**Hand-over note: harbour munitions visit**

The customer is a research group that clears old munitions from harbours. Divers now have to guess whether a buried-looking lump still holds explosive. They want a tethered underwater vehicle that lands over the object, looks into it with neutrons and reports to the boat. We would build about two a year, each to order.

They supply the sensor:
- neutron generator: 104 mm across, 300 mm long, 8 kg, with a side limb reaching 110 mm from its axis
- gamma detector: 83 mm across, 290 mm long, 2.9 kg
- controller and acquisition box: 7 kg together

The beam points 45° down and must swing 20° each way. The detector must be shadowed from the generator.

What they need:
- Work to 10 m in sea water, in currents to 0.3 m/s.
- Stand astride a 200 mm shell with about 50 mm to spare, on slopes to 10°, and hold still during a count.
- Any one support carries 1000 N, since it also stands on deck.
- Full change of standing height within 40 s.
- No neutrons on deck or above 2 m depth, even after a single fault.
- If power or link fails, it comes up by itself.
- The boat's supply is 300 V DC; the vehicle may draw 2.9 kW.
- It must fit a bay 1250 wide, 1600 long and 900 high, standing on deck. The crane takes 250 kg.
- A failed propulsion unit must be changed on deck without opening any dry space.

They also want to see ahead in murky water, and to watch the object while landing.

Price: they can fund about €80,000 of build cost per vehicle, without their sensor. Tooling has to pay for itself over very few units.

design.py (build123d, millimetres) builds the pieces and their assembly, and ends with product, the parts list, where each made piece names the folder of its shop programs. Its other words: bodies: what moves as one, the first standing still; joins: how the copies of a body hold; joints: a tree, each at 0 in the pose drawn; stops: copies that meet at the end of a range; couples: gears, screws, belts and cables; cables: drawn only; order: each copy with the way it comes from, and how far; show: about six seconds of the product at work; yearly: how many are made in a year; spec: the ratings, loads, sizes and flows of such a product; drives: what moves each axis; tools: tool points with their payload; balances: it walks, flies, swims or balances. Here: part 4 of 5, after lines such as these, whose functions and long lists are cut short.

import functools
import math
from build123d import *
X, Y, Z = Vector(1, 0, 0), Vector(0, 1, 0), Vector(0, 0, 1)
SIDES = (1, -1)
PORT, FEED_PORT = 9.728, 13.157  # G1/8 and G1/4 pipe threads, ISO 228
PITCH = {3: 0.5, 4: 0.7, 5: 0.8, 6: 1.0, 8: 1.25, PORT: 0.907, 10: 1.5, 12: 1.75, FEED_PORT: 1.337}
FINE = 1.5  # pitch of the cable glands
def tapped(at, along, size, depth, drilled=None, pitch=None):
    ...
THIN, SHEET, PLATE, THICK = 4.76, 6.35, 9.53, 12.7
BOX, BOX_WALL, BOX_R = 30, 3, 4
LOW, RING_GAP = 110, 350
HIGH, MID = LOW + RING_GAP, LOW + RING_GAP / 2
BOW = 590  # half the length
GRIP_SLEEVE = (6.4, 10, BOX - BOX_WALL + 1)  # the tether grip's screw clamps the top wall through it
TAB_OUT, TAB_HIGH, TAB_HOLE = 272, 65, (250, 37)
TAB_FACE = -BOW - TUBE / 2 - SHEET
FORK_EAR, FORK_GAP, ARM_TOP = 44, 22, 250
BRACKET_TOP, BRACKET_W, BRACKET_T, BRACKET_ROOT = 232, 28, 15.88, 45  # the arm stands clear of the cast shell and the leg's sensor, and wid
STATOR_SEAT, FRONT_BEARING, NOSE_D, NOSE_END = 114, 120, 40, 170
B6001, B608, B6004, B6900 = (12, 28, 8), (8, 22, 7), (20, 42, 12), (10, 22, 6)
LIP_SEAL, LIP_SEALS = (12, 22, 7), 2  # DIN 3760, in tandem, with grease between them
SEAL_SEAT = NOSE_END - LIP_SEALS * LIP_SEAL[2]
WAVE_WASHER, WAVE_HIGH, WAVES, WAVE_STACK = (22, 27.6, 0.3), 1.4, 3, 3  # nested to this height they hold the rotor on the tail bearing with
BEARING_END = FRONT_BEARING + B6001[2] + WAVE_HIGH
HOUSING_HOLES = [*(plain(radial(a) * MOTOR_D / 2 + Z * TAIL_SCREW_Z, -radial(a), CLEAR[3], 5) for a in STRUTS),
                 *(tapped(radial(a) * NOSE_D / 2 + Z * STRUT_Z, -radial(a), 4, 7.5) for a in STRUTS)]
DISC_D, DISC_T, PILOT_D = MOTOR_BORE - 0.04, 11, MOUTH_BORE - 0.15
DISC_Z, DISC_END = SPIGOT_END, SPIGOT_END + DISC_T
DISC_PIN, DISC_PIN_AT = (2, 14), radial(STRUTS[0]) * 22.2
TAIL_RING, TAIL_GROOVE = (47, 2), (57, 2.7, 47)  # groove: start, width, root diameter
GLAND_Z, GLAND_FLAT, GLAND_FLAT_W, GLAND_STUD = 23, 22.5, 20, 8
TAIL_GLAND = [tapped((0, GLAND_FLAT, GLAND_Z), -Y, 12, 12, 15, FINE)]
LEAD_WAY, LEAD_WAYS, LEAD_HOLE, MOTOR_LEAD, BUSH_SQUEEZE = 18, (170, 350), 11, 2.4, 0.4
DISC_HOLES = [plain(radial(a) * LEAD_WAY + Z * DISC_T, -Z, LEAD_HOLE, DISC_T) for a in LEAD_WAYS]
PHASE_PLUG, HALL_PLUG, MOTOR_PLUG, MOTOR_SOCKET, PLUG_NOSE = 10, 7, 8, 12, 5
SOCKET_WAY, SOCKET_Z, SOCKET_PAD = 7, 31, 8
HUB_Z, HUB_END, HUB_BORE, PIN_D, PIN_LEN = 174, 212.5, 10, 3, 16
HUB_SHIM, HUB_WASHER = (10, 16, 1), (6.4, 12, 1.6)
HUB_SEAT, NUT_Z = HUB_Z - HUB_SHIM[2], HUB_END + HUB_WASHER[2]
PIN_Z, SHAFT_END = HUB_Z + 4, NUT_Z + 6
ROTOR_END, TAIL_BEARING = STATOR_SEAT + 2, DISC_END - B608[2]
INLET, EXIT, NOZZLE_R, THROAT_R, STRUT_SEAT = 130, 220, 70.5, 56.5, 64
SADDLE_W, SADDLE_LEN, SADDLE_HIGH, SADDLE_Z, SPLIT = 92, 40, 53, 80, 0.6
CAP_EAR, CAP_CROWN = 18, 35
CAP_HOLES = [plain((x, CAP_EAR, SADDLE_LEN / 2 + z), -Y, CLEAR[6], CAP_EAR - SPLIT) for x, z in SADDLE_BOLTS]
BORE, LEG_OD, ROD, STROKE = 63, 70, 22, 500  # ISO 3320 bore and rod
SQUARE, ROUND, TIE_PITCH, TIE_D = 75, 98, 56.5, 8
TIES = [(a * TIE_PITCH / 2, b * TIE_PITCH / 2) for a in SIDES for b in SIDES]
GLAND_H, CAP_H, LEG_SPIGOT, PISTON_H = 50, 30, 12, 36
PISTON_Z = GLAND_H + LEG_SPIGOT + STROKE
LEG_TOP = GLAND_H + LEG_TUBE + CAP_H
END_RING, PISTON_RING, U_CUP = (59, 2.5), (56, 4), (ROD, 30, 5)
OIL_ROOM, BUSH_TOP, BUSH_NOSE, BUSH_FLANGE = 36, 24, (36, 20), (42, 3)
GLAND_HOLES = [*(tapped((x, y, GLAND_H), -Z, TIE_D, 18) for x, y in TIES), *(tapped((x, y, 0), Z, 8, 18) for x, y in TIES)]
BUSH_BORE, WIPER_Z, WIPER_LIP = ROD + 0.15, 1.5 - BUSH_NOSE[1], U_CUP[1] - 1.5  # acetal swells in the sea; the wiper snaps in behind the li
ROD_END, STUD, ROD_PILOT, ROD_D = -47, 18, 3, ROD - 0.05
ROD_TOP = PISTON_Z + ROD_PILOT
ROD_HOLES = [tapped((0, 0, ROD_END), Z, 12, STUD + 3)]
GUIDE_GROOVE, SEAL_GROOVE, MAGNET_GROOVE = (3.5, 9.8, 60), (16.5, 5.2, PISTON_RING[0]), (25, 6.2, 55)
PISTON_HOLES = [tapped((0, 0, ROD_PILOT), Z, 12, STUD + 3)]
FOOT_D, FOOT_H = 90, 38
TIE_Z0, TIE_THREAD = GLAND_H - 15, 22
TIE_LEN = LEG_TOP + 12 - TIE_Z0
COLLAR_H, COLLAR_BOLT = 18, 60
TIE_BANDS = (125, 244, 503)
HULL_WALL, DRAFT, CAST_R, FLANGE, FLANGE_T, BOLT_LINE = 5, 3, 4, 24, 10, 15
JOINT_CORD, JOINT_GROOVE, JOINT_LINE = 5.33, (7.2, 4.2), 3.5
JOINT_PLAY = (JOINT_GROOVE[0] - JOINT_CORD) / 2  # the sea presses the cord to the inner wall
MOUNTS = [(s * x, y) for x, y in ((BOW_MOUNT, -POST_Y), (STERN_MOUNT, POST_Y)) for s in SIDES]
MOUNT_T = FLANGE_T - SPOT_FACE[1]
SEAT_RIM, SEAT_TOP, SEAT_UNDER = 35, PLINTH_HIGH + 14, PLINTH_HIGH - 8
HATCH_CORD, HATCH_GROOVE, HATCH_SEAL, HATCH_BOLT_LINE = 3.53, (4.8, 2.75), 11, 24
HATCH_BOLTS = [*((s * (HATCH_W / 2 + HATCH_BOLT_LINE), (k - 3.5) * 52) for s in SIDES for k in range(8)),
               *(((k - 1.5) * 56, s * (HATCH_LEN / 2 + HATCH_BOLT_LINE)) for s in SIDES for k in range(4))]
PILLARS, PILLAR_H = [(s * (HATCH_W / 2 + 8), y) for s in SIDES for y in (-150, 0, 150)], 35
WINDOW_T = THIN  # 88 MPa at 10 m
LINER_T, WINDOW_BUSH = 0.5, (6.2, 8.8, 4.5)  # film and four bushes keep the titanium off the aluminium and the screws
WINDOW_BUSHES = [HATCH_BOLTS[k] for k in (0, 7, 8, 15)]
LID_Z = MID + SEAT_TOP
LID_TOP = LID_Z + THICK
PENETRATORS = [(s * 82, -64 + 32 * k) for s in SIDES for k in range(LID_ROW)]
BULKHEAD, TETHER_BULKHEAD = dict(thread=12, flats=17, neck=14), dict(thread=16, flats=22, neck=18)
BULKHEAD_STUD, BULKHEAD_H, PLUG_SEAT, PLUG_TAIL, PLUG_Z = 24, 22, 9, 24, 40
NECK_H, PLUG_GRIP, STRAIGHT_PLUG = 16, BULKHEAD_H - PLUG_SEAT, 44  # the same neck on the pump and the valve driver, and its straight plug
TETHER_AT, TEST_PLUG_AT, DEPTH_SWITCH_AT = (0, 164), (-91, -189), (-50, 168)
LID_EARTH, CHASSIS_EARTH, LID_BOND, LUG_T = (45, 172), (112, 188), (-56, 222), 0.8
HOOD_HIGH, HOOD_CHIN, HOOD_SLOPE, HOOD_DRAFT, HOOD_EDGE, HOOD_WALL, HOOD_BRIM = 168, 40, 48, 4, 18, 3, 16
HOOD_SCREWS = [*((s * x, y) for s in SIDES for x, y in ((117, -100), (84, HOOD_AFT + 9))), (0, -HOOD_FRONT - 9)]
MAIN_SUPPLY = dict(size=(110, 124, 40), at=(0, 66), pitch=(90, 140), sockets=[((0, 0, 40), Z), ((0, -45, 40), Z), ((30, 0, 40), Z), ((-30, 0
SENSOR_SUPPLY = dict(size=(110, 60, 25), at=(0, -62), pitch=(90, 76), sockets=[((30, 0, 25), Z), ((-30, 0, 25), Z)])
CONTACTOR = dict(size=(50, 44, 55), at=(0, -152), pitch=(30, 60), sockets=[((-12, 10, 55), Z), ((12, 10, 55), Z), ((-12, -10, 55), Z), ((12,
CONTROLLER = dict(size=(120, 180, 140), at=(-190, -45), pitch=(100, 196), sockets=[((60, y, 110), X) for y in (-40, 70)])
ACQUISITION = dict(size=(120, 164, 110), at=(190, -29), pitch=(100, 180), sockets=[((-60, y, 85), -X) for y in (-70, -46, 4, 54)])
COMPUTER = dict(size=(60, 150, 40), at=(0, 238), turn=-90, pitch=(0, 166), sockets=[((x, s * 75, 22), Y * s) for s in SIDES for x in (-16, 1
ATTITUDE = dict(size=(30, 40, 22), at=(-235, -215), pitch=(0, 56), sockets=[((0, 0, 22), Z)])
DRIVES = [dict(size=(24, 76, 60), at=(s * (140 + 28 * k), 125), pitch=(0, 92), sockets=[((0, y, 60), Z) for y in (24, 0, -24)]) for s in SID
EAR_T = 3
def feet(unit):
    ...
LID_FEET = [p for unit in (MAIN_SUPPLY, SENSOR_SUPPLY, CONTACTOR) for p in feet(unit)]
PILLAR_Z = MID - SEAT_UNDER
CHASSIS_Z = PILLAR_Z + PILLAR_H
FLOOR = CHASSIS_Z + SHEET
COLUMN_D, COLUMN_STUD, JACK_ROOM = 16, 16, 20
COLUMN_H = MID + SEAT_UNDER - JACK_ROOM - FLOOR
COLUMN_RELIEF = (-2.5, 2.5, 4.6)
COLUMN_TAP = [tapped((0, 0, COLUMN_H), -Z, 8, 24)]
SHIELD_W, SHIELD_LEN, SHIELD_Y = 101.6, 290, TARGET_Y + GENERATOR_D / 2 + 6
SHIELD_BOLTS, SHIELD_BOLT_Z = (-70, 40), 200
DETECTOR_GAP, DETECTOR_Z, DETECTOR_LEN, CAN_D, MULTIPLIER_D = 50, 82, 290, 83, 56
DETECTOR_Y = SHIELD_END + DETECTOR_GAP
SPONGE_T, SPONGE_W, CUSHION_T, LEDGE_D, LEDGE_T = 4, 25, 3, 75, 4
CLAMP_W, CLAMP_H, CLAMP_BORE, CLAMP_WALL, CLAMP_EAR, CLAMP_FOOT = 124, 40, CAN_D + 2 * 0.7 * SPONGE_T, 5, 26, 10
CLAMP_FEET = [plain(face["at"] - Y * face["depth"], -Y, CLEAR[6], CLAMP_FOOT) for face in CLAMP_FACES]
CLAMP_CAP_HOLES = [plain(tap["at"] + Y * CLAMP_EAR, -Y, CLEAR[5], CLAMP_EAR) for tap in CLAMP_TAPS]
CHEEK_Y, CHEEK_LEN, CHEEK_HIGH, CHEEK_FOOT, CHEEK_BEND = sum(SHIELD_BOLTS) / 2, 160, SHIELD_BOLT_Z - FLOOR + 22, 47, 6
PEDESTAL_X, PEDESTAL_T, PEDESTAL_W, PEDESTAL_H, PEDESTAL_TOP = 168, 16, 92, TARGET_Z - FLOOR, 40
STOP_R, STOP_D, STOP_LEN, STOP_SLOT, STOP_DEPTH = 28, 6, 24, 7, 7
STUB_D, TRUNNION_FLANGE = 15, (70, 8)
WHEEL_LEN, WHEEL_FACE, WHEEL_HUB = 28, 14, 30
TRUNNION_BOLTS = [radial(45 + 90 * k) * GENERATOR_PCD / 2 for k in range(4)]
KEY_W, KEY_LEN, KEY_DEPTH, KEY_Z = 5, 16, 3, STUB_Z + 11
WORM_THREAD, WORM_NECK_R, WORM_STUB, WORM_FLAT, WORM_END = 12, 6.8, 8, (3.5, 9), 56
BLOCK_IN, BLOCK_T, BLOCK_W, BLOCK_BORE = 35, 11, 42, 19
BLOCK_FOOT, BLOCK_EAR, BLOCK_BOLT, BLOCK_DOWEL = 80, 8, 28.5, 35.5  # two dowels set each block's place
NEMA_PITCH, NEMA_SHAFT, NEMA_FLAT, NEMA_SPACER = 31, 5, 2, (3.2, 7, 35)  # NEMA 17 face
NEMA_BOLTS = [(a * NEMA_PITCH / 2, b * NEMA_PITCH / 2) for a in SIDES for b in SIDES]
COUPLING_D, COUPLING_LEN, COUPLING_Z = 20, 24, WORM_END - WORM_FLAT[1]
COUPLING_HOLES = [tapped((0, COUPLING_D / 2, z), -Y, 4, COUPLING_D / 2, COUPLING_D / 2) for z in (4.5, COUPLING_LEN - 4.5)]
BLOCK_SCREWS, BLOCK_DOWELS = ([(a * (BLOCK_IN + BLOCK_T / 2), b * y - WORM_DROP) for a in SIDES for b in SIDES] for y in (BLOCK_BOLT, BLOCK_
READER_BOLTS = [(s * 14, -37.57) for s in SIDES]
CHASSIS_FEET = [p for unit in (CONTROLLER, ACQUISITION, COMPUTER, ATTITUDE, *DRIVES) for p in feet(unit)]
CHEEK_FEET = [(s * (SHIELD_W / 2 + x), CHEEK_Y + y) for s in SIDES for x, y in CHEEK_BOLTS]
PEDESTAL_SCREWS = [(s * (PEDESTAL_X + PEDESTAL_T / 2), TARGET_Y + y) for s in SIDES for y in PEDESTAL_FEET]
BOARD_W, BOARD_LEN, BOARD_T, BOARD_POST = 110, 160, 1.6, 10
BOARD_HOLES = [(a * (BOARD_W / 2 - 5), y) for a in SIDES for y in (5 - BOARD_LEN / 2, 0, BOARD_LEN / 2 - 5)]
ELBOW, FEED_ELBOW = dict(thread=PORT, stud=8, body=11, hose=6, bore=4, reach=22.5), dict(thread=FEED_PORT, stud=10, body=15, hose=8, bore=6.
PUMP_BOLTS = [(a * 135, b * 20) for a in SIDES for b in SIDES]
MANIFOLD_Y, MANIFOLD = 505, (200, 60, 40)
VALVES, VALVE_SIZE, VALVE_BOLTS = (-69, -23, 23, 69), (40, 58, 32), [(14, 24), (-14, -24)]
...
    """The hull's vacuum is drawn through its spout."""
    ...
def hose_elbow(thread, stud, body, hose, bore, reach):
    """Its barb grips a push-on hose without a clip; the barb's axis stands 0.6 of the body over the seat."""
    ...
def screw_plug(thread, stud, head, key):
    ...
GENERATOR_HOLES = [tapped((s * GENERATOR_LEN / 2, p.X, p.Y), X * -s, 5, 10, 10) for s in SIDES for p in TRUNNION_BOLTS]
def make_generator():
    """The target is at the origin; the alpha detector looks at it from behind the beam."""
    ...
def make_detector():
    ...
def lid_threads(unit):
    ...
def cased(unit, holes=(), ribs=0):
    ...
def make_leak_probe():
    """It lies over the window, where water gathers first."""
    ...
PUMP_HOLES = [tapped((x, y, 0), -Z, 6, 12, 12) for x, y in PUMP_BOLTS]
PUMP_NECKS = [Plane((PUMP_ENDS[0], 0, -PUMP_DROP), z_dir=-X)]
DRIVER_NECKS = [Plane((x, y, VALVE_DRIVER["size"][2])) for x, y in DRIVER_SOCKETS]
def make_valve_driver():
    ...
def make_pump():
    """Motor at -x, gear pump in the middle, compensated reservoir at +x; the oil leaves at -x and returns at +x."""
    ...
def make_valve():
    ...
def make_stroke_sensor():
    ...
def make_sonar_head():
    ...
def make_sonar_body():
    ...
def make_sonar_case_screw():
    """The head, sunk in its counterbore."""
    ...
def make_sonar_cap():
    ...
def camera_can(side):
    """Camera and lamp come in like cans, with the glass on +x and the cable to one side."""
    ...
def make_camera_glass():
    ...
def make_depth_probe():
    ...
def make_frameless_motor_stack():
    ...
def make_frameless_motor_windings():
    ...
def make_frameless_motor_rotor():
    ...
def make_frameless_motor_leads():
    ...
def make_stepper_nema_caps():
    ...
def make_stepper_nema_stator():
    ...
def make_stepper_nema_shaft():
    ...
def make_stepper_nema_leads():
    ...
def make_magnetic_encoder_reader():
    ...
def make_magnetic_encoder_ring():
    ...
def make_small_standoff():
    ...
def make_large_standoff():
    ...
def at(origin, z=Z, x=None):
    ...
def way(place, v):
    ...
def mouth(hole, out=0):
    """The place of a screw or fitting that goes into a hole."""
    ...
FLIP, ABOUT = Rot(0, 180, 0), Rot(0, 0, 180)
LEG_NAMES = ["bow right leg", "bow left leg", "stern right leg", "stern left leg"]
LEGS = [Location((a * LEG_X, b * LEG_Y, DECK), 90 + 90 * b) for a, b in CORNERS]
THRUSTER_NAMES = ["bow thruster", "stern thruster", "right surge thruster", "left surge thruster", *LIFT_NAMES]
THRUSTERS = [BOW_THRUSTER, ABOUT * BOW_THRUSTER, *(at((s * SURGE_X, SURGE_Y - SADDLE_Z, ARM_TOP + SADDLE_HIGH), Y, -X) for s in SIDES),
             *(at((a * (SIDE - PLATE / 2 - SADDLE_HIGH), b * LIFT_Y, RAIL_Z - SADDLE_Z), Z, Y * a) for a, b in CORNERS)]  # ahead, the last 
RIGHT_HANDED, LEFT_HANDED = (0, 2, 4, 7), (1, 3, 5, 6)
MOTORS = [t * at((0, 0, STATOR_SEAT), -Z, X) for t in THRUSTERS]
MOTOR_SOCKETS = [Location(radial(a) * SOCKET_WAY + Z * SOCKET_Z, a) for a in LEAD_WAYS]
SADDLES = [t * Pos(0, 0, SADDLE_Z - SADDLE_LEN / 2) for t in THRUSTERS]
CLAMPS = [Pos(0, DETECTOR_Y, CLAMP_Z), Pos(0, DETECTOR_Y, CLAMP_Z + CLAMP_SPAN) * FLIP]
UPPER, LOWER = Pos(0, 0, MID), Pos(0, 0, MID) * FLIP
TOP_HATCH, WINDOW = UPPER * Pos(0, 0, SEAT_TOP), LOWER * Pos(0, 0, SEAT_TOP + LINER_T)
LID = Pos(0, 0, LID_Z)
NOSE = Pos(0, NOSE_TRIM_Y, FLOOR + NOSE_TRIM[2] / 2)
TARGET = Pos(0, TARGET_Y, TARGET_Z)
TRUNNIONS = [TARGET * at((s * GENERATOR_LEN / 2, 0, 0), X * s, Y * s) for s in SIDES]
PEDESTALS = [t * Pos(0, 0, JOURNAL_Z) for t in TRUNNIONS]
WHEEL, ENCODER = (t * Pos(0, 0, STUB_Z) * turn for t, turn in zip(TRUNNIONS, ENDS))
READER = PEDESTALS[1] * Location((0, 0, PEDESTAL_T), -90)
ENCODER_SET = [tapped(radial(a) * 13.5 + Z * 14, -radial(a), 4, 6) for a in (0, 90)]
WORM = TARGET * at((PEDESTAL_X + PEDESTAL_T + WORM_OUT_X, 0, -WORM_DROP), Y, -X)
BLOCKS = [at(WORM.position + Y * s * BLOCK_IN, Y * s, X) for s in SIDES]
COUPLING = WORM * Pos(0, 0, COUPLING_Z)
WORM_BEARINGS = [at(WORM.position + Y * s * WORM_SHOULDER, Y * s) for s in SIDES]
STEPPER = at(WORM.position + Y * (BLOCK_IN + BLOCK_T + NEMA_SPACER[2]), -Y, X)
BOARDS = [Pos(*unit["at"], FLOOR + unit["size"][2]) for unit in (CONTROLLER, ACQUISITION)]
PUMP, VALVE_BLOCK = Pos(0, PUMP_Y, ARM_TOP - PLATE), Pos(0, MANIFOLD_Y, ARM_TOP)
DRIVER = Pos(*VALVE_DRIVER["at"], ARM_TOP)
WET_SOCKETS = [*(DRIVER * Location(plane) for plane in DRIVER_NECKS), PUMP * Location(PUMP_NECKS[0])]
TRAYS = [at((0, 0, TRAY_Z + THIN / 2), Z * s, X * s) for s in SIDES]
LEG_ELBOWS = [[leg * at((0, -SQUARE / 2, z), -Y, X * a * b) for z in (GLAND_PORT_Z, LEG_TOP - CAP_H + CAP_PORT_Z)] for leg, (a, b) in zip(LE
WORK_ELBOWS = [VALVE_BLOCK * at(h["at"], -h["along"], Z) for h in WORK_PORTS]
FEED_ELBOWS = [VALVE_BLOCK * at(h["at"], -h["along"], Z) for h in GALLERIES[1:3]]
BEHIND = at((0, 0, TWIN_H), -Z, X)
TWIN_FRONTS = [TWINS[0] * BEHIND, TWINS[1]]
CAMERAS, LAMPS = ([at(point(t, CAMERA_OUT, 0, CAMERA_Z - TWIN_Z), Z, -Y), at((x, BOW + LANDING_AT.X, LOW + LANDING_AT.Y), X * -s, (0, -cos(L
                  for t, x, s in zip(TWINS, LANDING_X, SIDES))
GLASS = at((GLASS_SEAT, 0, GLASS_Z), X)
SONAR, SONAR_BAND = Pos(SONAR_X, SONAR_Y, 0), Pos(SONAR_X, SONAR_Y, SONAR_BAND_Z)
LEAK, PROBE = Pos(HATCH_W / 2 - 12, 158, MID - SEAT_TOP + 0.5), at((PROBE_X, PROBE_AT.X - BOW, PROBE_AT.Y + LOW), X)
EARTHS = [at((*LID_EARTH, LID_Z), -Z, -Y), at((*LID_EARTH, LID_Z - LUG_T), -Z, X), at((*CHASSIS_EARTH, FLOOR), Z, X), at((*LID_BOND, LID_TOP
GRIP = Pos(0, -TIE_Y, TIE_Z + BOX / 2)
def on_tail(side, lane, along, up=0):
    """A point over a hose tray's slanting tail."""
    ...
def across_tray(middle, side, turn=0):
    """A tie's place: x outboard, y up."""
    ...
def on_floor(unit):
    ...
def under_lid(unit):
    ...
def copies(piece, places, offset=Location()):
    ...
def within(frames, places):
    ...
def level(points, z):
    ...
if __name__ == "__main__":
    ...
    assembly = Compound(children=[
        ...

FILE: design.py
        GRIP * Pos(0, 0, -BOX_WALL) * FLIP * sleeve(*GRIP_SLEEVE),  # Grip sleeve-1
        GRIP * Pos(0, 0, -BOX_WALL - GRIP_SLEEVE[2]) * FLIP * lock_nut(6),  # Grip nut-1

        *copies(make_motor_housing(), THRUSTERS),  # Motor housing
        *copies(make_tail_cap(), THRUSTERS),  # Tail cap
        *copies(o_ring(*TAIL_RING), THRUSTERS, Pos(0, 0, TAIL_GROOVE[0] + TAIL_GROOVE[1] / 2)),  # Tail seal
        *copies(make_bearing_disc(), THRUSTERS, Pos(0, 0, DISC_Z)),  # Bearing disc
        *copies(dowel(*DISC_PIN), THRUSTERS, Pos(DISC_PIN_AT + Z * (DISC_END - DISC_PIN[1]))),  # Disc pin
        *copies(sleeve(MOTOR_LEAD, LEAD_HOLE + BUSH_SQUEEZE, DISC_T), within(THRUSTERS, [Pos(h["at"] + Z * (DISC_Z - DISC_T)) for h in DISC_HOLES])),  # Lead bush
        *copies(make_socket_pad(), THRUSTERS, Pos(0, 0, SOCKET_Z)),  # Socket pad
        *copies(motor_socket(PHASE_PLUG), THRUSTERS, MOTOR_SOCKETS[0]),  # Phase socket
        *copies(motor_plug(PHASE_PLUG), THRUSTERS, MOTOR_SOCKETS[0]),  # Phase plug
        *copies(motor_socket(HALL_PLUG), THRUSTERS, MOTOR_SOCKETS[1]),  # Hall socket
        *copies(motor_plug(HALL_PLUG), THRUSTERS, MOTOR_SOCKETS[1]),  # Hall plug
        *copies(make_motor_gland(), THRUSTERS, mouth(TAIL_GLAND[0])),  # Motor gland
        *copies(button_screw(3, 8), within(THRUSTERS, [mouth(h) for h in HOUSING_HOLES[:3]])),  # Tail screw
        *copies(make_frameless_motor_stack(), MOTORS),  # Stator
        *copies(make_frameless_motor_windings(), MOTORS),  # Windings
        *copies(make_frameless_motor_leads(), MOTORS),  # Hall board
        *copies(make_frameless_motor_rotor(), MOTORS),  # Rotor
        *copies(make_motor_shaft(), THRUSTERS),  # Motor shaft
        *copies(bearing_ring(B6001, True), THRUSTERS, Pos(0, 0, FRONT_BEARING)),  # Nose bearing inner
        *copies(bearing_ring(B6001, False), THRUSTERS, Pos(0, 0, FRONT_BEARING)),  # Nose bearing outer
        *copies(bearing_ring(B608, True), THRUSTERS, Pos(0, 0, TAIL_BEARING)),  # Tail bearing inner
        *copies(bearing_ring(B608, False), THRUSTERS, Pos(0, 0, TAIL_BEARING)),  # Tail bearing outer
        *copies(make_wave_washer(), within(THRUSTERS, [Pos(0, 0, BEARING_END - WAVE_HIGH + k * WAVE_WASHER[2]) for k in range(WAVE_STACK)])),  # Wave washer
        *copies(make_lip_seal(), within(THRUSTERS, [Pos(0, 0, SEAL_SEAT + k * LIP_SEAL[2]) for k in range(LIP_SEALS)])),  # Shaft seal
        *copies(make_nozzle(), THRUSTERS),  # Nozzle
        *copies(socket_screw(4, 50), within(THRUSTERS, [mouth(h, STRUT_SEAT - NOSE_D / 2) for h in HOUSING_HOLES[3:]])),  # Nozzle screw
        *copies(dowel(PIN_D, PIN_LEN), THRUSTERS, at((-PIN_LEN / 2, 0, PIN_Z), X)),  # Drive pin
        *copies(make_right_propeller(), [THRUSTERS[k] for k in RIGHT_HANDED]),  # Right propeller
        *copies(make_left_propeller(), [THRUSTERS[k] for k in LEFT_HANDED]),  # Left propeller
        *copies(sleeve(*HUB_SHIM), THRUSTERS, Pos(0, 0, HUB_SEAT)),  # Hub shim
        *copies(sleeve(*HUB_WASHER), THRUSTERS, Pos(0, 0, HUB_END)),  # Hub washer
        *copies(make_dome_nut(), THRUSTERS, Pos(0, 0, NUT_Z)),  # Propeller nut
        *copies(make_saddle(), SADDLES),  # Saddle
        *copies(make_saddle_cap(), SADDLES),  # Saddle cap
        *copies(socket_screw(6, 90), within(SADDLES, [mouth(h) for h in CAP_HOLES])),  # Saddle screw
        *copies(lock_nut(6), within(SADDLES, [mouth(h, -CAP_EAR - SADDLE_HIGH - PLATE) * FLIP for h in CAP_HOLES])),  # Saddle nut

        *copies(make_leg_gland(), LEGS),  # Leg gland
        *copies(make_rod_seal(), LEGS, Pos(0, 0, BUSH_TOP)),  # Rod seal
        *copies(make_guide_bush(), LEGS),  # Guide bush
        *copies(make_wiper(), LEGS, Pos(0, 0, WIPER_Z)),  # Wiper
        *copies(make_leg_tube(), LEGS, Pos(0, 0, GLAND_H)),  # Leg tube
        *copies(make_leg_cap(), LEGS, Pos(0, 0, LEG_TOP) * FLIP),  # Leg cap
        *copies(o_ring(*END_RING), within(LEGS, [Pos(0, 0, GLAND_H + 5.65), Pos(0, 0, LEG_TOP - CAP_H - 5.65)])),  # Tube seal
        *copies(make_tie_rod(), within(LEGS, level(TIES, TIE_Z0))),  # Tie rod
        *copies(lock_nut(8), within(LEGS, level(TIES, LEG_TOP))),  # Tie nut
        *copies(make_leg_rod(), LEGS),  # Leg rod
        *copies(make_piston(), LEGS, Pos(0, 0, PISTON_Z)),  # Piston
        *copies(sleeve(GUIDE_GROOVE[2], BORE - 0.06, 9.7), LEGS, Pos(0, 0, PISTON_Z + GUIDE_GROOVE[0] + 0.05)),  # Guide tape
        *copies(o_ring(*PISTON_RING), LEGS, Pos(0, 0, PISTON_Z + SEAL_GROOVE[0] + SEAL_GROOVE[1] / 2)),  # Piston seal
        *copies(sleeve(MAGNET_GROOVE[2], BORE - 2, 6), LEGS, Pos(0, 0, PISTON_Z + MAGNET_GROOVE[0] + 0.1)),  # Piston magnet
        *copies(make_foot(), LEGS, Pos(0, 0, ROD_END - FOOT_H)),  # Foot
        *copies(make_stroke_sensor(), LEGS, Pos(0, 0, GLAND_H + 25)),  # Stroke sensor
        *copies(make_leg_band(), within(LEGS, [Pos(0, 0, z) for z in TIE_BANDS])),  # Leg band
        *copies(make_leg_collar(), LEGS, Pos(0, 0, RING_GAP)),  # Leg collar
        *copies(socket_screw(6, 40), within(LEGS, [Pos(0, s * COLLAR_BOLT, RING_GAP + COLLAR_H) for s in SIDES])),  # Collar screw
        *copies(lock_nut(6), within(LEGS, [Pos(0, s * COLLAR_BOLT, RING_GAP - PLATE) for s in SIDES]), FLIP),  # Collar nut
        *copies(socket_screw(8, 25), within(LEGS, level(TIES, -PLATE)), FLIP),  # Leg screw
        *copies(hose_elbow(**ELBOW), [place for pair in LEG_ELBOWS for place in pair]),  # Leg elbow

        PUMP * make_pump(),  # Pump-1
        *copies(socket_screw(6, 20), within([PUMP], level(PUMP_BOLTS, PLATE))),  # Pump screw
        VALVE_BLOCK * make_valve_block(),  # Valve block-1
        *copies(socket_screw(6, 20), within([VALVE_BLOCK], [mouth(h, PLATE) for h in MANIFOLD_UNDER])),  # Manifold screw
        *copies(make_valve(), [VALVE_BLOCK * Pos(x, 0, MANIFOLD[2]) for x in VALVES]),  # Valve
        *copies(o_ring(*PORT_RING), [VALVE_BLOCK * mouth(h, -PORT_SEAT[1] / 2) for h in PORT_SEATS]),  # Port seal
        *copies(socket_screw(4, 40), [VALVE_BLOCK * Pos(x + u, v, MANIFOLD[2] + VALVE_SIZE[2]) for x in VALVES for u, v in VALVE_BOLTS]),  # Valve screw
        *copies(hose_elbow(**ELBOW), WORK_ELBOWS),  # Manifold elbow
        *copies(hose_elbow(**FEED_ELBOW), FEED_ELBOWS),  # Feed elbow
        *copies(screw_plug(FEED_PORT, 10, 18, 6), [VALVE_BLOCK * mouth(h) for h in GALLERIES[::3]]),  # Gallery plug
        DRIVER * make_valve_driver(),  # Valve driver-1
        *copies(socket_screw(4, 12), level(feet(VALVE_DRIVER), ARM_TOP + EAR_T)),  # Driver screw
        *copies(make_straight_plug(), WET_SOCKETS),  # Straight plug
        *copies(make_hose_tray(), TRAYS),  # Hose tray
        *copies(make_tray_post(), [Pos(s * TRAY_POST[0], TRAY_POST[1], ARM_TOP) for s in SIDES]),  # Tray post
        *copies(socket_screw(6, 20), [Pos(s * TRAY_POST[0], TRAY_POST[1], ARM_TOP - PLATE) for s in SIDES], FLIP),  # Tray post screw
        *copies(socket_screw(6, 16), level([(s * x, y) for s in SIDES for x, y in TRAY_SCREWS], TRAY_TOP)),  # Tray screw
        *copies(tray_tie(SIDE_LANES, SIDE_EDGES), [across_tray((s * TRAY_X, y, TRAY_TOP), s) for s in SIDES for y in SIDE_TIES]),  # Side tie
        *copies(tray_tie(TAIL_LANES, TAIL_EDGES), [across_tray(on_tail(s, 0, y), s, TRAY_TURN) for s in SIDES for y in TAIL_TIES]),  # Stern tie
        *copies(make_grommet(), within(TRAYS, [Pos(GROMMET_X, s * GROMMET_Y) for s in SIDES])),  # Grommet
        Pos(*TEST_PLUG_AT, LID_TOP) * make_test_plug(),  # Test plug-1

        LOWER * make_lower_shell(),  # Lower shell-1
        UPPER * make_upper_shell(),  # Upper shell-1
        LOWER * Pos(0, 0, JOINT_GROOVE[1] - JOINT_CORD / 2) * cord_ring(cord_line(-JOINT_PLAY), JOINT_CORD),  # Hull seal-1
        *copies(sunk_screw(20), level(HULL_BOLTS, MID + FLANGE_T - 0.08)),  # Hull screw
        *copies(make_hull_pad(), level(MOUNTS, BRACKET_TOP)),  # Hull pad
        *copies(socket_screw(8, 90), level(MOUNTS, MID + MOUNT_T)),  # Mount screw
        *copies(lock_nut(8), level(MOUNTS, BRACKET_TOP - BRACKET_T), FLIP),  # Mount nut
        *copies(cord_ring(hatch_plan(HATCH_SEAL), HATCH_CORD), [WINDOW, TOP_HATCH], Pos(0, 0, HATCH_CORD / 2 - HATCH_GROOVE[1])),  # Hatch seal
        WINDOW * make_window(),  # Window-1
        *copies(make_window_liner(), [WINDOW * Pos(0, 0, z) for z in (-LINER_T, WINDOW_T)]),  # Window liner
        WINDOW * Pos(0, 0, -LINER_T) * make_inner_liner(),  # Inner liner-1
        *copies(sleeve(*WINDOW_BUSH), within([WINDOW], level(WINDOW_BUSHES, WINDOW_T - WINDOW_BUSH[2]))),  # Window bush
        WINDOW * Pos(0, 0, WINDOW_T + LINER_T) * make_window_ring(),  # Window ring-1
        *copies(sunk_screw(25), within([WINDOW], level(HATCH_BOLTS, WINDOW_T + LINER_T + SHEET - 0.08))),  # Window screw
        LID * make_connector_lid(),  # Connector lid-1
        *copies(sunk_screw(25), level(HATCH_BOLTS, LID_TOP - 0.08)),  # Lid screw
        *copies(bulkhead(**BULKHEAD), level(PENETRATORS, LID_TOP)),  # Penetrator
        *copies(angle_plug(BULKHEAD["neck"]), [Location((x, y, LID_TOP), 180 * (x < 0)) for x, y in PENETRATORS]),  # Cable plug
        Pos(*TETHER_AT, LID_TOP) * bulkhead(**TETHER_BULKHEAD),  # Tether gland-1
        Pos(*DEPTH_SWITCH_AT, LID_TOP) * make_depth_switch(),  # Depth switch-1
        *copies(plain_nut(12, *THIN_NUT[12]), level([*PENETRATORS, DEPTH_SWITCH_AT], LID_Z), FLIP),  # Back nut
        Pos(*TETHER_AT, LID_Z) * FLIP * plain_nut(16, *THIN_NUT[16]),  # Tether nut-1
        Location((*TETHER_AT, LID_TOP), 90) * angle_plug(TETHER_BULKHEAD["neck"]),  # Tether plug-1
        under_lid(MAIN_SUPPLY) * cased(MAIN_SUPPLY),  # Main converter-1
        under_lid(SENSOR_SUPPLY) * cased(SENSOR_SUPPLY),  # Sensor converter-1
        under_lid(CONTACTOR) * cased(CONTACTOR),  # Contactor-1
        *copies(socket_screw(4, 10), level(LID_FEET, LID_Z - EAR_T), FLIP),  # Converter screw
        Pos(0, 0, LID_TOP) * make_hood(),  # Hood-1
        *copies(socket_screw(4, 10), level(HOOD_SCREWS, LID_TOP + HOOD_WALL)),  # Hood screw
        *copies(ring_terminal(4), EARTHS),  # Earth lug
        *copies(socket_screw(4, 8), EARTHS[1:], Pos(0, 0, LUG_T)),  # Earth screw
        LEAK * make_leak_probe(),  # Leak probe-1

        *copies(make_large_standoff(), level(PILLARS, PILLAR_Z)),  # Pillar
        Pos(0, 0, CHASSIS_Z) * make_chassis(),  # Chassis-1
        *copies(make_hull_column(), level(PILLARS, FLOOR)),  # Hull column
        *copies(plain_nut(8, *HEXAGON[8][::2]), level(PILLARS, FLOOR + COLUMN_H)),  # Jack nut
        *copies(bolt(8, 30), level(PILLARS, MID + SEAT_UNDER - HEXAGON[8][1])),  # Jack screw
        NOSE * make_nose_trim(),  # Nose trim-1
        *copies(socket_screw(8, 25), [NOSE * mouth(h, SHEET) for h in NOSE_TRIM_HOLES]),  # Nose trim screw
        at((-SHIELD_W / 2, 0, 0), X, Y) * make_shield(),  # Shield-1
        *copies(make_shield_cheek(), [Location((s * SHIELD_W / 2, CHEEK_Y, FLOOR), 90 - 90 * s) for s in SIDES]),  # Shield cheek
        *copies(socket_screw(6, 12), level(CHEEK_FEET, FLOOR + THIN)),  # Cheek screw
        *copies(bolt(10, 130), [at((SHIELD_W / 2 + THIN, y, SHIELD_BOLT_Z), X) for y in SHIELD_BOLTS]),  # Shield bolt
        *copies(lock_nut(10), [at((-SHIELD_W / 2 - THIN, y, SHIELD_BOLT_Z), -X) for y in SHIELD_BOLTS]),  # Shield nut
        Pos(0, DETECTOR_Y, DETECTOR_Z) * make_detector(),  # Gamma detector-1
        *copies(make_detector_saddle(), CLAMPS),  # Detector saddle
        *copies(socket_screw(6, 20), within(CLAMPS, [mouth(h) for h in CLAMP_FEET])),  # Detector screw
        *copies(make_detector_cushion(), CLAMPS, Pos(0, 0, LEDGE_T)),  # Detector cushion
        *copies(sleeve(CAN_D, CAN_D + 2 * SPONGE_T, SPONGE_W), CLAMPS, Pos(0, 0, CLAMP_H - SPONGE_W - 1)),  # Detector liner
        *copies(make_detector_cap(), CLAMPS),  # Detector cap
        *copies(socket_screw(5, 35), within(CLAMPS, [mouth(h) for h in CLAMP_CAP_HOLES])),  # Detector cap screw
        TARGET * make_generator(),  # Neutron generator-1
        *copies(make_trunnion(), TRUNNIONS),  # Trunnion
        *copies(socket_screw(5, 16), within(TRUNNIONS, [Pos(p.X, p.Y, TRUNNION_FLANGE[1]) for p in TRUNNION_BOLTS])),  # Trunnion screw
        *copies(dowel(STOP_D, STOP_LEN), TRUNNIONS, Pos(0, STOP_R, 0)),  # Stop pin
        *copies(bearing_ring(B6004, True), PEDESTALS),  # Cradle bearing inner
        *copies(bearing_ring(B6004, False), PEDESTALS),  # Cradle bearing outer
        *copies(make_pedestal(), PEDESTALS),  # Pedestal
        *copies(socket_screw(6, 20), level(PEDESTAL_SCREWS, CHASSIS_Z), FLIP),  # Pedestal screw
        TRUNNIONS[0] * at((STUB_D / 2 - KEY_DEPTH, 0, KEY_Z), X, Z) * make_key(),  # Wheel key-1
        WHEEL * make_worm_wheel(),  # Worm wheel-1
        WHEEL * Pos(0, 0, WHEEL_LEN) * sleeve(5.3, 20, 1.5),  # Wheel washer-1
        WHEEL * Pos(0, 0, WHEEL_LEN + 1.5) * socket_screw(5, 10),  # Wheel screw-1
        WORM * make_worm(),  # Worm-1
        COUPLING * make_coupling(),  # Worm coupling-1
        *copies(set_screw(6), [COUPLING * mouth(h, flat + 6 - COUPLING_D / 2) for h, flat in zip(COUPLING_HOLES, (WORM_FLAT[0], NEMA_FLAT))]),  # Worm screw
        *copies(make_worm_block(), BLOCKS),  # Worm block
        *copies(bearing_ring(B6900, True), WORM_BEARINGS),  # Worm bearing inner
        *copies(bearing_ring(B6900, False), WORM_BEARINGS),  # Worm bearing outer
        *copies(dowel(PIN_D, PIN_LEN), within(PEDESTALS[:1], level(BLOCK_DOWELS, PEDESTAL_T + BLOCK_EAR - PIN_LEN))),  # Block dowel
        *copies(socket_screw(4, 16), within(PEDESTALS[:1], level(BLOCK_SCREWS, PEDESTAL_T + BLOCK_EAR))),  # Block screw
        *copies(sleeve(*NEMA_SPACER), within([STEPPER], level(NEMA_BOLTS, 0))),  # Stepper spacer
        STEPPER * make_stepper_nema_caps(),  # Stepper-1
        STEPPER * make_stepper_nema_stator(),  # Stepper stator-1
        STEPPER * make_stepper_nema_leads(),  # Stepper leads-1
        STEPPER * make_stepper_nema_shaft(),  # Stepper shaft-1
        *copies(socket_screw(3, 50), within([STEPPER], level(NEMA_BOLTS, NEMA_SPACER[2] + BLOCK_T))),  # Stepper screw
        ENCODER * make_magnetic_encoder_ring(),  # Encoder ring-1
        *copies(set_screw(6), within([ENCODER], [mouth(h, -0.015) for h in ENCODER_SET])),  # Encoder screw
        READER * make_magnetic_encoder_reader(),  # Encoder reader-1
        *copies(socket_screw(3, 12), within(PEDESTALS[1:], level(READER_BOLTS, PEDESTAL_T + 6.8))),  # Reader screw
        on_floor(CONTROLLER) * cased(CONTROLLER, lid_threads(CONTROLLER)),  # Generator controller-1
        on_floor(ACQUISITION) * cased(ACQUISITION, lid_threads(ACQUISITION)),  # Acquisition unit-1
        on_floor(COMPUTER) * cased(COMPUTER, ribs=12),  # Computer-1

        on_floor(ATTITUDE) * cased(ATTITUDE),  # Attitude sensor-1
        *copies(cased(DRIVES[0]), [on_floor(unit) for unit in DRIVES]),  # Thruster drive
        *copies(socket_screw(4, 10), level(CHASSIS_FEET, FLOOR + EAR_T)),  # Unit screw
        *copies(make_small_standoff(), within(BOARDS, level(BOARD_HOLES, 0))),  # Board post
        BOARDS[0] * Pos(0, 0, BOARD_POST) * make_power_board(),  # Power board-1
        BOARDS[1] * Pos(0, 0, BOARD_POST) * make_control_board(),  # Control board-1
        *copies(socket_screw(3, 6), within(BOARDS, level(BOARD_HOLES, BOARD_POST + BOARD_T))),  # Board screw

        SONAR_BAND * make_sonar_clamp(),  # Sonar clamp-1
        at((TAB_HOLE[0], TAB_FACE, LOW + TAB_HOLE[1]), Y) * make_insert(8),  # Sonar insert-1
        at((TAB_HOLE[0], TAB_FACE + SHEET, LOW + TAB_HOLE[1]), Y) * socket_screw(8, 16),  # Sonar screw-1
        SONAR_BAND * at((SONAR_EAR, -SONAR_EARS / 2, 0), -Y) * socket_screw(5, 30),  # Band screw-1
        SONAR_BAND * at((SONAR_EAR, SONAR_EARS / 2, 0), Y, Z) * lock_nut(5),  # Band nut-1
        SONAR * make_sonar_head(),  # Sonar head-1
        SONAR * make_sonar_body(),  # Sonar body-1
        SONAR * make_sonar_cap(),  # Sonar cap-1
        *copies(make_sonar_case_screw(), [SONAR * mouth(h) for h in SONAR_SCREWS]),  # Sonar case screw
        *copies(make_twin_clamp(), TWIN_FRONTS),  # Twin clamp
        *copies(make_post_cap(), TWIN_FRONTS, BEHIND),  # Post cap
        *copies(socket_screw(6, 50), within(TWIN_FRONTS, [mouth(h) for h in TWIN_HOLES])),  # Twin screw
        *copies(lock_nut(6), within(TWIN_FRONTS, [BEHIND * mouth(h) for h in TWIN_HOLES])),  # Twin nut
        *copies(camera_can(1), CAMERAS),  # Camera
        *copies(make_camera_glass(), CAMERAS, GLASS),  # Camera glass
        *copies(camera_can(-1), LAMPS),  # Lamp
        *copies(make_camera_glass(), LAMPS, GLASS),  # Lamp glass
        *copies(ring_clip(LANDING_AT, CAMERA_D), [at((x - s * z, BOW, LOW), X, Y) for x, s in zip(LANDING_X, SIDES) for z in LANDING_BANDS]),  # Camera band
        PROBE * make_depth_probe(),  # Depth probe-1
        *copies(ring_clip(PROBE_AT, PROBE_D), [at((PROBE_X + x, -BOW, LOW), X, Y) for x in (20, 68)]),  # Probe band
    ])


# ================================================================ Product
def named(name, *numbers):
    return [f"{name}-{k}" for k in numbers]


def batch(name, k, size=1):
    """The copies of a piece that belong to unit k, counted from 0."""
    return named(name, *range(k * size + 1, (k + 1) * size + 1))


def first(name, count):
    return batch(name, 0, count)


def made(material, finish, *names, **more):
    return {name: dict(folder=name.lower().replace(" ", "_"), material=material, finish=finish, **more) for name in names}


def standard(what, *names, finish="stainless steel", **more):
    return {name: dict(bought=what, finish=finish, **more) for name in names}


def unit(name, what, material, finish, grams, threads=(), **more):
    return {name: dict(bought=what, material=material, finish=finish, grams=grams, **({"threads": list(threads)} if threads else {}), **more)}


def female(holes):
    return [{"male": False, "d": h["tap"], "pitch": h["pitch"], "from": list(h["at"]), "to": list(h["at"] + h["along"] * h["tap_depth"])} for h in holes if "tap" in h]


def male(d, z0, z1, pitch=None):
    return {"male": True, "d": d, "pitch": pitch or PITCH[d], "from": [0, 0, z0], "to": [0, 0, z1]}


def neck_threads(planes):
    return [{"male": True, "d": BULKHEAD["neck"], "pitch": 1, "from": list(p.origin + p.z_dir * NECK_H), "to": list(p.origin + p.z_dir * 2)} for p in planes]


def connector(fixed, free, contacts, grams, thread, flats, neck):
    return {**unit(fixed, f"wet-mateable bulkhead connector M{thread} x {FINE}, {flats} across flats, with face O-ring, keyed, 30 bar, {contacts}", "aluminium", BLACK, grams[0],
                   [male(thread, 0, -BULKHEAD_STUD, FINE), male(neck, BULKHEAD_H, PLUG_SEAT - 2, 1)]),
            **unit(free, f"wet-mateable right-angle plug with locking sleeve, {contacts}", "polyurethane", "black plastic", grams[1],
                   female([tapped((0, 0, PLUG_SEAT), Z, neck, PLUG_GRIP, pitch=1)]))}


def put(names, comes=None, travel=40, **more):
    return {"put": [names] if isinstance(names, str) else list(names), **({"from": list(comes), "travel": travel} if comes else {}), **more}


def fasten(names, places, travel=40):
    """Each goes in along its own axis."""
    steps = {}
    for name, place in zip(names, places):
        steps.setdefault(way(place, Z), []).append(name)
    return [put(group, comes, travel) for comes, group in steps.items()]


def group(name, *steps):
    return {"group": name, "steps": list(steps)}


AL, BENT_AL, STAINLESS = "aluminium 6061-T6", "aluminium 5052-H32", "stainless steel 316"
GREY, YELLOW, BLUE, BLACK = "#aeb2b6 paint", "#f5d91e paint", "#1e96e6 paint", "#1a1a1e paint"
MOTOR = "frameless torque motor 50 x 14, bore 26, 0.42 N m, Hall sensors"
STEP_MOTOR = "NEMA stepper motor 17, 42 x 48, D shaft 5, 0.55 N m"
ANGLE_SENSOR = "magnetic encoder ring and reader 41, bore 15, absolute 18 bit"
SCANNER = "scanning imaging sonar, 675 kHz, 24 V 5 W"
VIDEO, LIGHT = "side-looking underwater colour camera, 24 V 3 W", "side-looking underwater LED lamp, 24 V 15 W"
PIECES = {
    **made("aluminium 6061-T4", GREY, "Ring half", "Tow loop"),
    **made(AL, GREY, "Post", "Lifting lug", "Skid", "Lug tie", "Upright", "Upper tab", "Lower tab", "Fork plate", "Thruster arm", "Arm stiffener",
           "Stern shelf", "Thruster rail", "Rail tab", "Bow bracket", "Stern bracket", "Leg deck", "Leg steady", "Hose tray"),
    **made(BENT_AL, GREY, "Corner skirt"),
    **made("mild steel S235", "#2f3a3c paint", "Side trim", "Trim plate", "Bow trim", "Nose trim", "Shield"),
    **made(AL, "aluminium", "Motor housing", "Bearing disc", "Saddle", "Saddle cap", "Chassis", "Pedestal", "Worm block", "Valve block", "Hull pad",
           "Detector saddle", "Detector cap", "Tray post"),
    **made(AL, "aluminium", "Piston", threads=female(PISTON_HOLES)),
    **made(AL, "aluminium", "Hull column", threads=[male(6, -COLUMN_STUD, COLUMN_RELIEF[0]), *female(COLUMN_TAP)]),
    **made(AL, BLACK, "Tail cap", "Window ring"),
    **made(AL, "#6b7078 paint", "Twin clamp", "Post cap"),
    **made(AL, BLUE, "Leg tube", "Leg cap"),
    **made(AL, BLUE, "Leg gland", threads=female(GLAND_HOLES)),
    **made(AL, YELLOW, "Connector lid"),
    **made(BENT_AL, "aluminium", "Shield cheek"),
    **made(STAINLESS, "stainless steel", "Motor shaft"),
    **made(STAINLESS, "stainless steel", "Leg rod", threads=[*female(ROD_HOLES), male(12, ROD_TOP + STUD, ROD_TOP)]),
    **made(STAINLESS, "stainless steel", "Foot", threads=[male(12, FOOT_H + STUD, FOOT_H)]),
    **made(STAINLESS, "#16224a paint", "Tie rod", threads=[male(TIE_D, 0, TIE_THREAD), male(TIE_D, TIE_LEN, TIE_LEN - TIE_THREAD)]),
    **made("PA12", "#9fd6ee paint", "Nozzle", inside="#1e2228 plastic"),
    **made("PA12", BLACK, "Right propeller", "Left propeller"), **made("PA12", "#1c1a1c plastic", "Leg collar", "Sonar clamp"),
    **made("acetal (POM)", "#1c1a1c plastic", "Guide bush"),
    **made("aluminium A356", YELLOW, "Upper shell", "Lower shell"),
    **made("PET", "white plastic", "Window liner", "Inner liner"),
    **made("rubber EPDM", "black rubber", "Detector cushion"), **made("foam", "dark grey plastic", "Socket pad"),
    **made("ASA", "#f5d91e plastic", "Hood"),
    **made("titanium grade 2", "titanium grade 2", "Window"),
    **made("steel C45", "blackened steel", "Trunnion", "Worm"),
    **made("phosphor bronze", "bronze", "Worm wheel"),
    **made("FR4", "green", "Power board", "Control board"),
    # The anodes are never painted. Paint and anodising are masked where anodes, earth lugs, hull mounts, rails and saddles bear, so the zinc guards hull, frame and motors
    # All screws and nuts are stainless, grade A4; every metal thread without a lock nut takes thread locker
    **standard("ISO4762 M3x6", "Board screw"), **standard("ISO4762 M3x12", "Reader screw"), **standard("ISO4762 M3x50", "Stepper screw"),
    **standard("ISO4762 M4x8", "Earth screw"), **standard("ISO4762 M4x10", "Converter screw", "Hood screw", "Unit screw"),
    **standard("ISO4762 M4x12", "Driver screw"), **standard("ISO4762 M4x16", "Block screw"), **standard("ISO4762 M4x40", "Valve screw"), **standard("ISO4762 M4x50", "Nozzle screw"),
    **standard("ISO4762 M5x10", "Wheel screw"), **standard("ISO4762 M5x16", "Trunnion screw"), **standard("ISO4762 M5x20", "Anode screw"), **standard("ISO4762 M5x30", "Band screw"),
    **standard("ISO4762 M5x35", "Detector cap screw"), **standard("ISO4762 M6x12", "Cheek screw"), **standard("ISO4762 M6x16", "Tray screw"),
    **standard("ISO4762 M6x20", "Pump screw", "Manifold screw", "Pedestal screw", "Detector screw", "Tray post screw"),
    **standard("ISO4762 M6x40", "Collar screw"), **standard("ISO4762 M6x50", "Twin screw", "Grip screw"),
    **standard("ISO4762 M6x90", "Saddle screw"),
    **standard("ISO4762 M8x16", "Sonar screw"), **standard("ISO4762 M8x25", "Trim screw", "Nose trim screw", "Leg screw"), **standard("ISO4762 M8x90", "Mount screw"),
    **standard("ISO7380 M3x8", "Tail screw"), **standard("ISO10642 M6x20", "Hull screw", finish=YELLOW),
    **standard("ISO10642 M6x25", "Window screw", "Lid screw"),
    **standard("ISO4026 M4x6", "Worm screw", "Encoder screw"), **standard("ISO4032 M8", "Jack nut"), **standard("ISO7089 M6", "Hub washer"),
    **standard("ISO4017 M8x30", "Rail bolt", "Jack screw"), **standard("ISO4017 M8x55", "Fork bolt"), **standard("ISO4017 M8x40", "Plate bolt"),
    **standard("ISO4017 M8x35", "Short plate bolt"), **standard("ISO4017 M10x20", "Trim bolt"), **standard("ISO4017 M10x130", "Shield bolt"),
    **standard("ISO7040 M5", "Band nut"), **standard("ISO7040 M6", "Saddle nut", "Collar nut", "Twin nut", "Grip nut", "Anode nut"),
    **standard("ISO7040 M8", "Fork nut", "Tie nut", "Mount nut", "Rail nut"), **standard("ISO7040 M10", "Shield nut"), **standard("DIN1587 M6", "Propeller nut"),
    **standard("ISO4035 M12x1.5", "Back nut"), **standard("ISO4035 M16x1.5", "Tether nut"),
    **standard("ISO2338 2x14", "Disc pin"), **standard("ISO2338 3x16", "Drive pin", "Block dowel"), **standard("ISO2338 6x24", "Stop pin"),
    **standard("INSERT M8x10", "Sonar insert"),
    **standard("BEARING 6001", "Nose bearing inner", "Nose bearing outer"), **standard("BEARING 608", "Tail bearing inner", "Tail bearing outer"),
    **standard("BEARING 6004", "Cradle bearing inner", "Cradle bearing outer"), **standard("BEARING 6900", "Worm bearing inner", "Worm bearing outer"),
    **standard("ORING 47x2", "Tail seal", finish="black rubber"), **standard("ORING 59x2.5", "Tube seal", finish="black rubber"), **standard("ORING 56x4", "Piston seal", finish="black rubber"),
    **standard("ORING 6x1.5", "Port seal", finish="black rubber"),
    **unit("Motor gland", "potted subsea cable penetrator M12 x 1.5, water-blocked, with face O-ring, 30 bar", "aluminium", BLACK, 12, [male(BULKHEAD["thread"], 0, -GLAND_STUD, FINE)]),
    **connector("Penetrator", "Cable plug", "3 contacts of 15 A and 5 for signals", (24, 25), **BULKHEAD),
    **connector("Tether gland", "Tether plug", "3 contacts of 600 V 15 A, a data pair and two key pairs", (44, 45), **TETHER_BULKHEAD),
    **unit("Straight plug", "wet-mateable straight plug with locking sleeve, keyed, 4 contacts of 10 A", "polyurethane", "black plastic", 20,
           female([tapped((0, 0, NECK_H - PLUG_GRIP), Z, BULKHEAD["neck"], PLUG_GRIP, pitch=1)])),
    **unit("Phase socket", "keyed in-line socket, 3 contacts of 15 A", "PA6", "#e8b820 plastic", 1.5), **unit("Phase plug", "keyed in-line plug, 3 contacts of 15 A", "PA6", "#e8b820 plastic", 1.5),
    **unit("Hall socket", "keyed in-line socket, 5 contacts of 1 A", "PA6", "white plastic", 0.6), **unit("Hall plug", "keyed in-line plug, 5 contacts of 1 A", "PA6", "white plastic", 0.6),
    **unit("Window bush", "insulating sleeve 8.8 x 6.2 x 4.5", "acetal (POM)", "white plastic", 0.2),
    **unit("Hub shim", "shim ring DIN988 10 x 16 x 1", STAINLESS, "stainless steel", 1),
    **unit("Wave washer", "wave spring washer for bearing 6001, 27.6 x 22 x 0.3, free height 1.95, 50 N at 0.8", "spring steel", "bright steel", 0.51, flexible=True),
    **unit("Lead bush", "slit rubber cable bush for an 11 mm hole, 11 long", "rubber EPDM", "black rubber", 1.2),
    **unit("Grommet", "slit rubber grommet for 6.5 mm cable, 11 mm hole, 5 mm plate", "rubber EPDM", "black rubber", 1),
    **unit("Detector liner", "self-adhesive silicone sponge tape 25 x 4, firm", "foam", "dark grey plastic", 11),
    **unit("Hull seal", "O-ring 745 x 5.33, nbr, vulcanised from cord", "rubber NBR", "black rubber", 65),
    **unit("Hatch seal", "O-ring 390 x 3.53, nbr, vulcanised from cord", "rubber NBR", "black rubber", 15),
    **unit("Shaft seal", "rotary shaft seal 12 x 22 x 7, pressure type for 10 bar, fkm, stainless spring", "rubber FKM", "black rubber", 4),
    **unit("Rod seal", "hydraulic rod seal 22 x 30 x 5, polyurethane u-cup, 400 bar", "polyurethane 93 shore a", "blue", 1.5),
    **unit("Wiper", "rod wiper 22 x 30 x 5, polyurethane", "polyurethane 93 shore a", "blue", 1.5),
    **unit("Guide tape", "piston guide tape 9.7 x 1.5", "PTFE", "brown plastic", 6, flexible=True),
    **unit("Piston magnet", "flexible magnet strip 3 x 6, as a ring", "ferrite in rubber", "dark grey plastic", 12),
    **unit("Stroke sensor", "sealed magnetic position sensor strip, 500 mm, 24 V, 0 to 10 V", "aluminium", BLUE, 90),
    **unit("Leg band", "cable tie 300 x 7", "PA6", "#7fcdf5 plastic", 2.5),
    **unit("Ring tie", "cable tie 200 x 5", "PA6", "white plastic", 1.2),
    **unit("Post tie", "double-loop cable tie 200 x 5", "PA6", "white plastic", 1.2), **unit("Tab tie", "cable tie 100 x 3", "PA6", "white plastic", 0.4),
    **unit("Side tie", "cable tie 200 x 7", "PA6", "black plastic", 1.4), **unit("Stern tie", "cable tie 300 x 7", "PA6", "black plastic", 2),
    **unit("Probe band", "worm-drive hose clip 40 to 60", STAINLESS, "stainless steel", 20, flexible=True),
    **unit("Camera band", "worm-drive hose clip 60 to 80", STAINLESS, "stainless steel", 24, flexible=True),
    **unit("Tether grip", "braided cable sock with offset eye, for 8 to 10 mm cable, 2 kN", STAINLESS, "stainless steel", 55),
    **unit("Grip sleeve", "spacer sleeve 10 x 6.4 x 28", STAINLESS, "stainless steel", 10),
    **unit("Earth lug", "ring terminal M4, 1.5 mm2", "copper", "tin", 0.9), **unit("Bond lug", "ring terminal M6, 1.5 mm2", "copper", "tin", 1.3),
    **unit("Fork spacer", "spacer sleeve 13 x 9 x 22", "aluminium", "#2c3034 paint", 4),
    **unit("Ring anode", "half of a zinc collar anode 62 x 44, for 33.7 mm tube, bare", "zinc", "zinc", 255, female(RING_ANODE_TAP)),
    **unit("Fork anode", "zinc anode 38 x 22, bare", "zinc", "zinc", 168),
    **unit("Rail anode", "zinc pencil anode 14 x 38 with M6 stud", "zinc", "zinc", 45, [male(6, 0, -18)]),
    **unit("Wheel washer", "washer 5.3 x 20 x 1.5", STAINLESS, "stainless steel", 3.5),
    **unit("Wheel key", "parallel key DIN6885 A 5 x 5 x 16, steel C45", "steel C45", "bright steel", 2.9),
    **unit("Worm coupling", "flexible beam coupling 20 x 24, bores 5 and 8, 1 N m", "aluminium", "aluminium", 16, female(COUPLING_HOLES)),
    **unit("Stepper spacer", "spacer sleeve 7 x 3.2 x 35", "aluminium", "aluminium", 2.9),
    **unit("Pillar", "male-female hexagon standoff M6 x 35 + 10, 10 across flats, brass", "brass", "brass", 25.4, [male(6, -1.5, -10), *female([tapped((0, 0, PILLAR_H), -Z, 6, 12)])]),
    **unit("Board post", "male-female hexagon standoff M3 x 10 + 6, 5.5 across flats, brass", "brass", "brass", 2.23, [male(3, -0.75, -6), *female([tapped((0, 0, BOARD_POST), -Z, 3, 6)])]),
    **{name: unit(name, "swivel elbow G1/8 with seal, for 6 mm push-on hose, 20 bar", STAINLESS, "stainless steel", 17, [male(PORT, 0, -8)])[name] for name in ("Leg elbow", "Manifold elbow")},
    **unit("Feed elbow", "swivel elbow G1/4 with seal, for 8 mm push-on hose, 20 bar", STAINLESS, "stainless steel", 36, [male(FEED_PORT, 0, -10)]),
    **unit("Gallery plug", "screw plug G1/4 with bonded seal", STAINLESS, "stainless steel", 15, [male(FEED_PORT, 0, -10)]),
    **unit("Test plug", "vacuum test valve G1/8 with bonded seal and sealing cap", "aluminium", YELLOW, 40, [male(PORT, 0, -8)]),
    **unit("Stator", MOTOR, "laminated silicon steel", "steel", 69.3), **unit("Windings", MOTOR, "copper, potted", "copper", 43),
    **unit("Rotor", MOTOR, "steel ring with neodymium magnets", "nickel", 48.8), **unit("Hall board", MOTOR, "copper wire in ptfe, glass-epoxy board", "green", 1.94),
    **unit("Stepper", STEP_MOTOR, "die-cast aluminium", "aluminium", 53.2, female(tapped((x, y, 0), -Z, 3, 4.5) for x, y in NEMA_BOLTS)),
    **unit("Stepper stator", STEP_MOTOR, "laminated steel", "black paint", 312.6), **unit("Stepper leads", STEP_MOTOR, "copper wire in pvc", "red plastic", 0.23),
    **unit("Stepper shaft", STEP_MOTOR, "stainless steel 303", "ground steel", 4.1),
    **unit("Encoder ring", ANGLE_SENSOR, "mild steel S235", "blackened steel", 112.5, female(ENCODER_SET)), **unit("Encoder reader", ANGLE_SENSOR, "zinc die casting", "zinc", 32),
    **unit("Neutron generator", "sealed 14 MeV neutron generator with 3 x 3 pixel alpha detector", "stainless steel 304", "stainless steel", 8000, female(GENERATOR_HOLES)),
    **unit("Gamma detector", "lanthanum bromide detector 76 x 76 with photomultiplier", "aluminium", "aluminium", 2900),
    **unit("Generator controller", "neutron generator controller, 24 V 60 W, with RS-485 control and interlock input", "aluminium", "#d8d8d0 paint", 4000, female(lid_threads(CONTROLLER))),
    **unit("Acquisition unit", "time-of-flight acquisition unit with high-voltage supply, 24 V 40 W", "aluminium", "#30507c paint", 3000, female(lid_threads(ACQUISITION))),
    **unit("Computer", "fanless computer with Ethernet modem and CAN, 24 V 15 W", "aluminium", BLACK, 650),
    **unit("Attitude sensor", "heading and tilt sensor, 24 V 1 W", "aluminium", "#e07820 paint", 60),
    **unit("Leak probe", "leak and temperature probe, three-wire, 24 V 0.3 W, with a contact that is closed while dry and cool", "PA6", "white plastic", 12),
    **unit("Thruster drive", "brushless servo drive, 48 V, 8 A rated, 15 A peak, settable supply limit, isolated safe-torque-off input, Hall input, CAN", "aluminium", "#b02820 paint", 190),
    **unit("Main converter", "isolated converter 300 V to 48 V, 2400 W, with input fuse, 52 A output trip, isolated enable input and 50 ms soft start, baseplate cooled", "aluminium", BLACK, 1400),
    **unit("Sensor converter", "isolated converter 300 V to 24 V, 300 W, with input fuse, filtered, baseplate cooled", "aluminium", BLACK, 400),
    **unit("Contactor", "sealed contactor 48 V 80 A, coil 24 V, with a normally open auxiliary contact", "PBT-GF30", "black plastic", 250),
    **unit("Pump", "submersible hydraulic unit, 48 V 200 W, gear pump 11 l/min, relief valve 8 bar, compensated reservoir 1.1 l, wet-mateable socket", "aluminium", BLACK, 6000,
           female(PUMP_HOLES) + neck_threads(PUMP_NECKS)),
    **unit("Valve driver", "potted subsea valve driver, 24 V 1.5 A, 8 coil outputs, 4 analogue inputs, RS-485, 9 wet-mateable sockets", "polyurethane", "black plastic", 480, neck_threads(DRIVER_NECKS)),
    **unit("Valve", "potted 4/3 solenoid valve with pilot-operated checks, a 12 bar relief on each work port and a hand release, moulded lead, 24 V 8 W", STAINLESS, "#30343a paint", 620),
    **unit("Sonar head", SCANNER, "polyurethane", "#16121a plastic", 500), **unit("Sonar body", SCANNER, "aluminium", "#f2e43c paint", 1500), **unit("Sonar cap", SCANNER, "aluminium", "#4a4252 paint", 200),
    **unit("Sonar case screw", SCANNER, STAINLESS, "blackened steel", 0.3),
    **unit("Camera", VIDEO, "aluminium", BLACK, 330), **unit("Camera glass", VIDEO, "glass", "clear", 1.5),
    **unit("Lamp", LIGHT, "aluminium", BLACK, 330), **unit("Lamp glass", LIGHT, "glass", "clear", 1.5),
    **unit("Depth probe", "depth transmitter 0 to 3 bar with a separate pressure switch that closes at 0.3 bar, and a water switch that closes in sea water, 24 V 0.2 A", STAINLESS, "stainless steel", 220),
    **unit("Depth switch", "bulkhead pressure switch M12 x 1.5 with face O-ring, sealed reference, closes at 0.3 bar, 24 V 1 A", STAINLESS, "stainless steel", 90,
           [male(BULKHEAD["thread"], 0, -BULKHEAD_STUD, FINE)]),
}

# ---- What moves
PROPELLERS = {k: f"{hand} propeller-{n + 1}" for hand, ks in (("Right", RIGHT_HANDED), ("Left", LEFT_HANDED)) for n, k in enumerate(ks)}
BODIES = {
    "frame": ["Ring half-1"],
    **{name: [c for piece in ("Leg rod", "Piston", "Guide tape", "Piston seal", "Piston magnet", "Foot") for c in batch(piece, k)] for k, name in enumerate(LEG_NAMES)},
    **{name: [PROPELLERS[k], *(c for piece in ("Motor shaft", "Rotor", "Nose bearing inner", "Tail bearing inner", "Drive pin", "Hub shim", "Hub washer", "Propeller nut") for c in batch(piece, k))] for k, name in enumerate(THRUSTER_NAMES)},
    "generator": ["Neutron generator-1", *first("Trunnion", 2), *first("Trunnion screw", 8), *first("Stop pin", 2), *first("Cradle bearing inner", 2),
                  "Wheel key-1", "Worm wheel-1", "Wheel washer-1", "Wheel screw-1", "Encoder ring-1", *first("Encoder screw", 2)],
    "worm": ["Worm-1", *first("Worm bearing inner", 2), "Worm coupling-1", *first("Worm screw", 2), "Stepper shaft-1"],
}
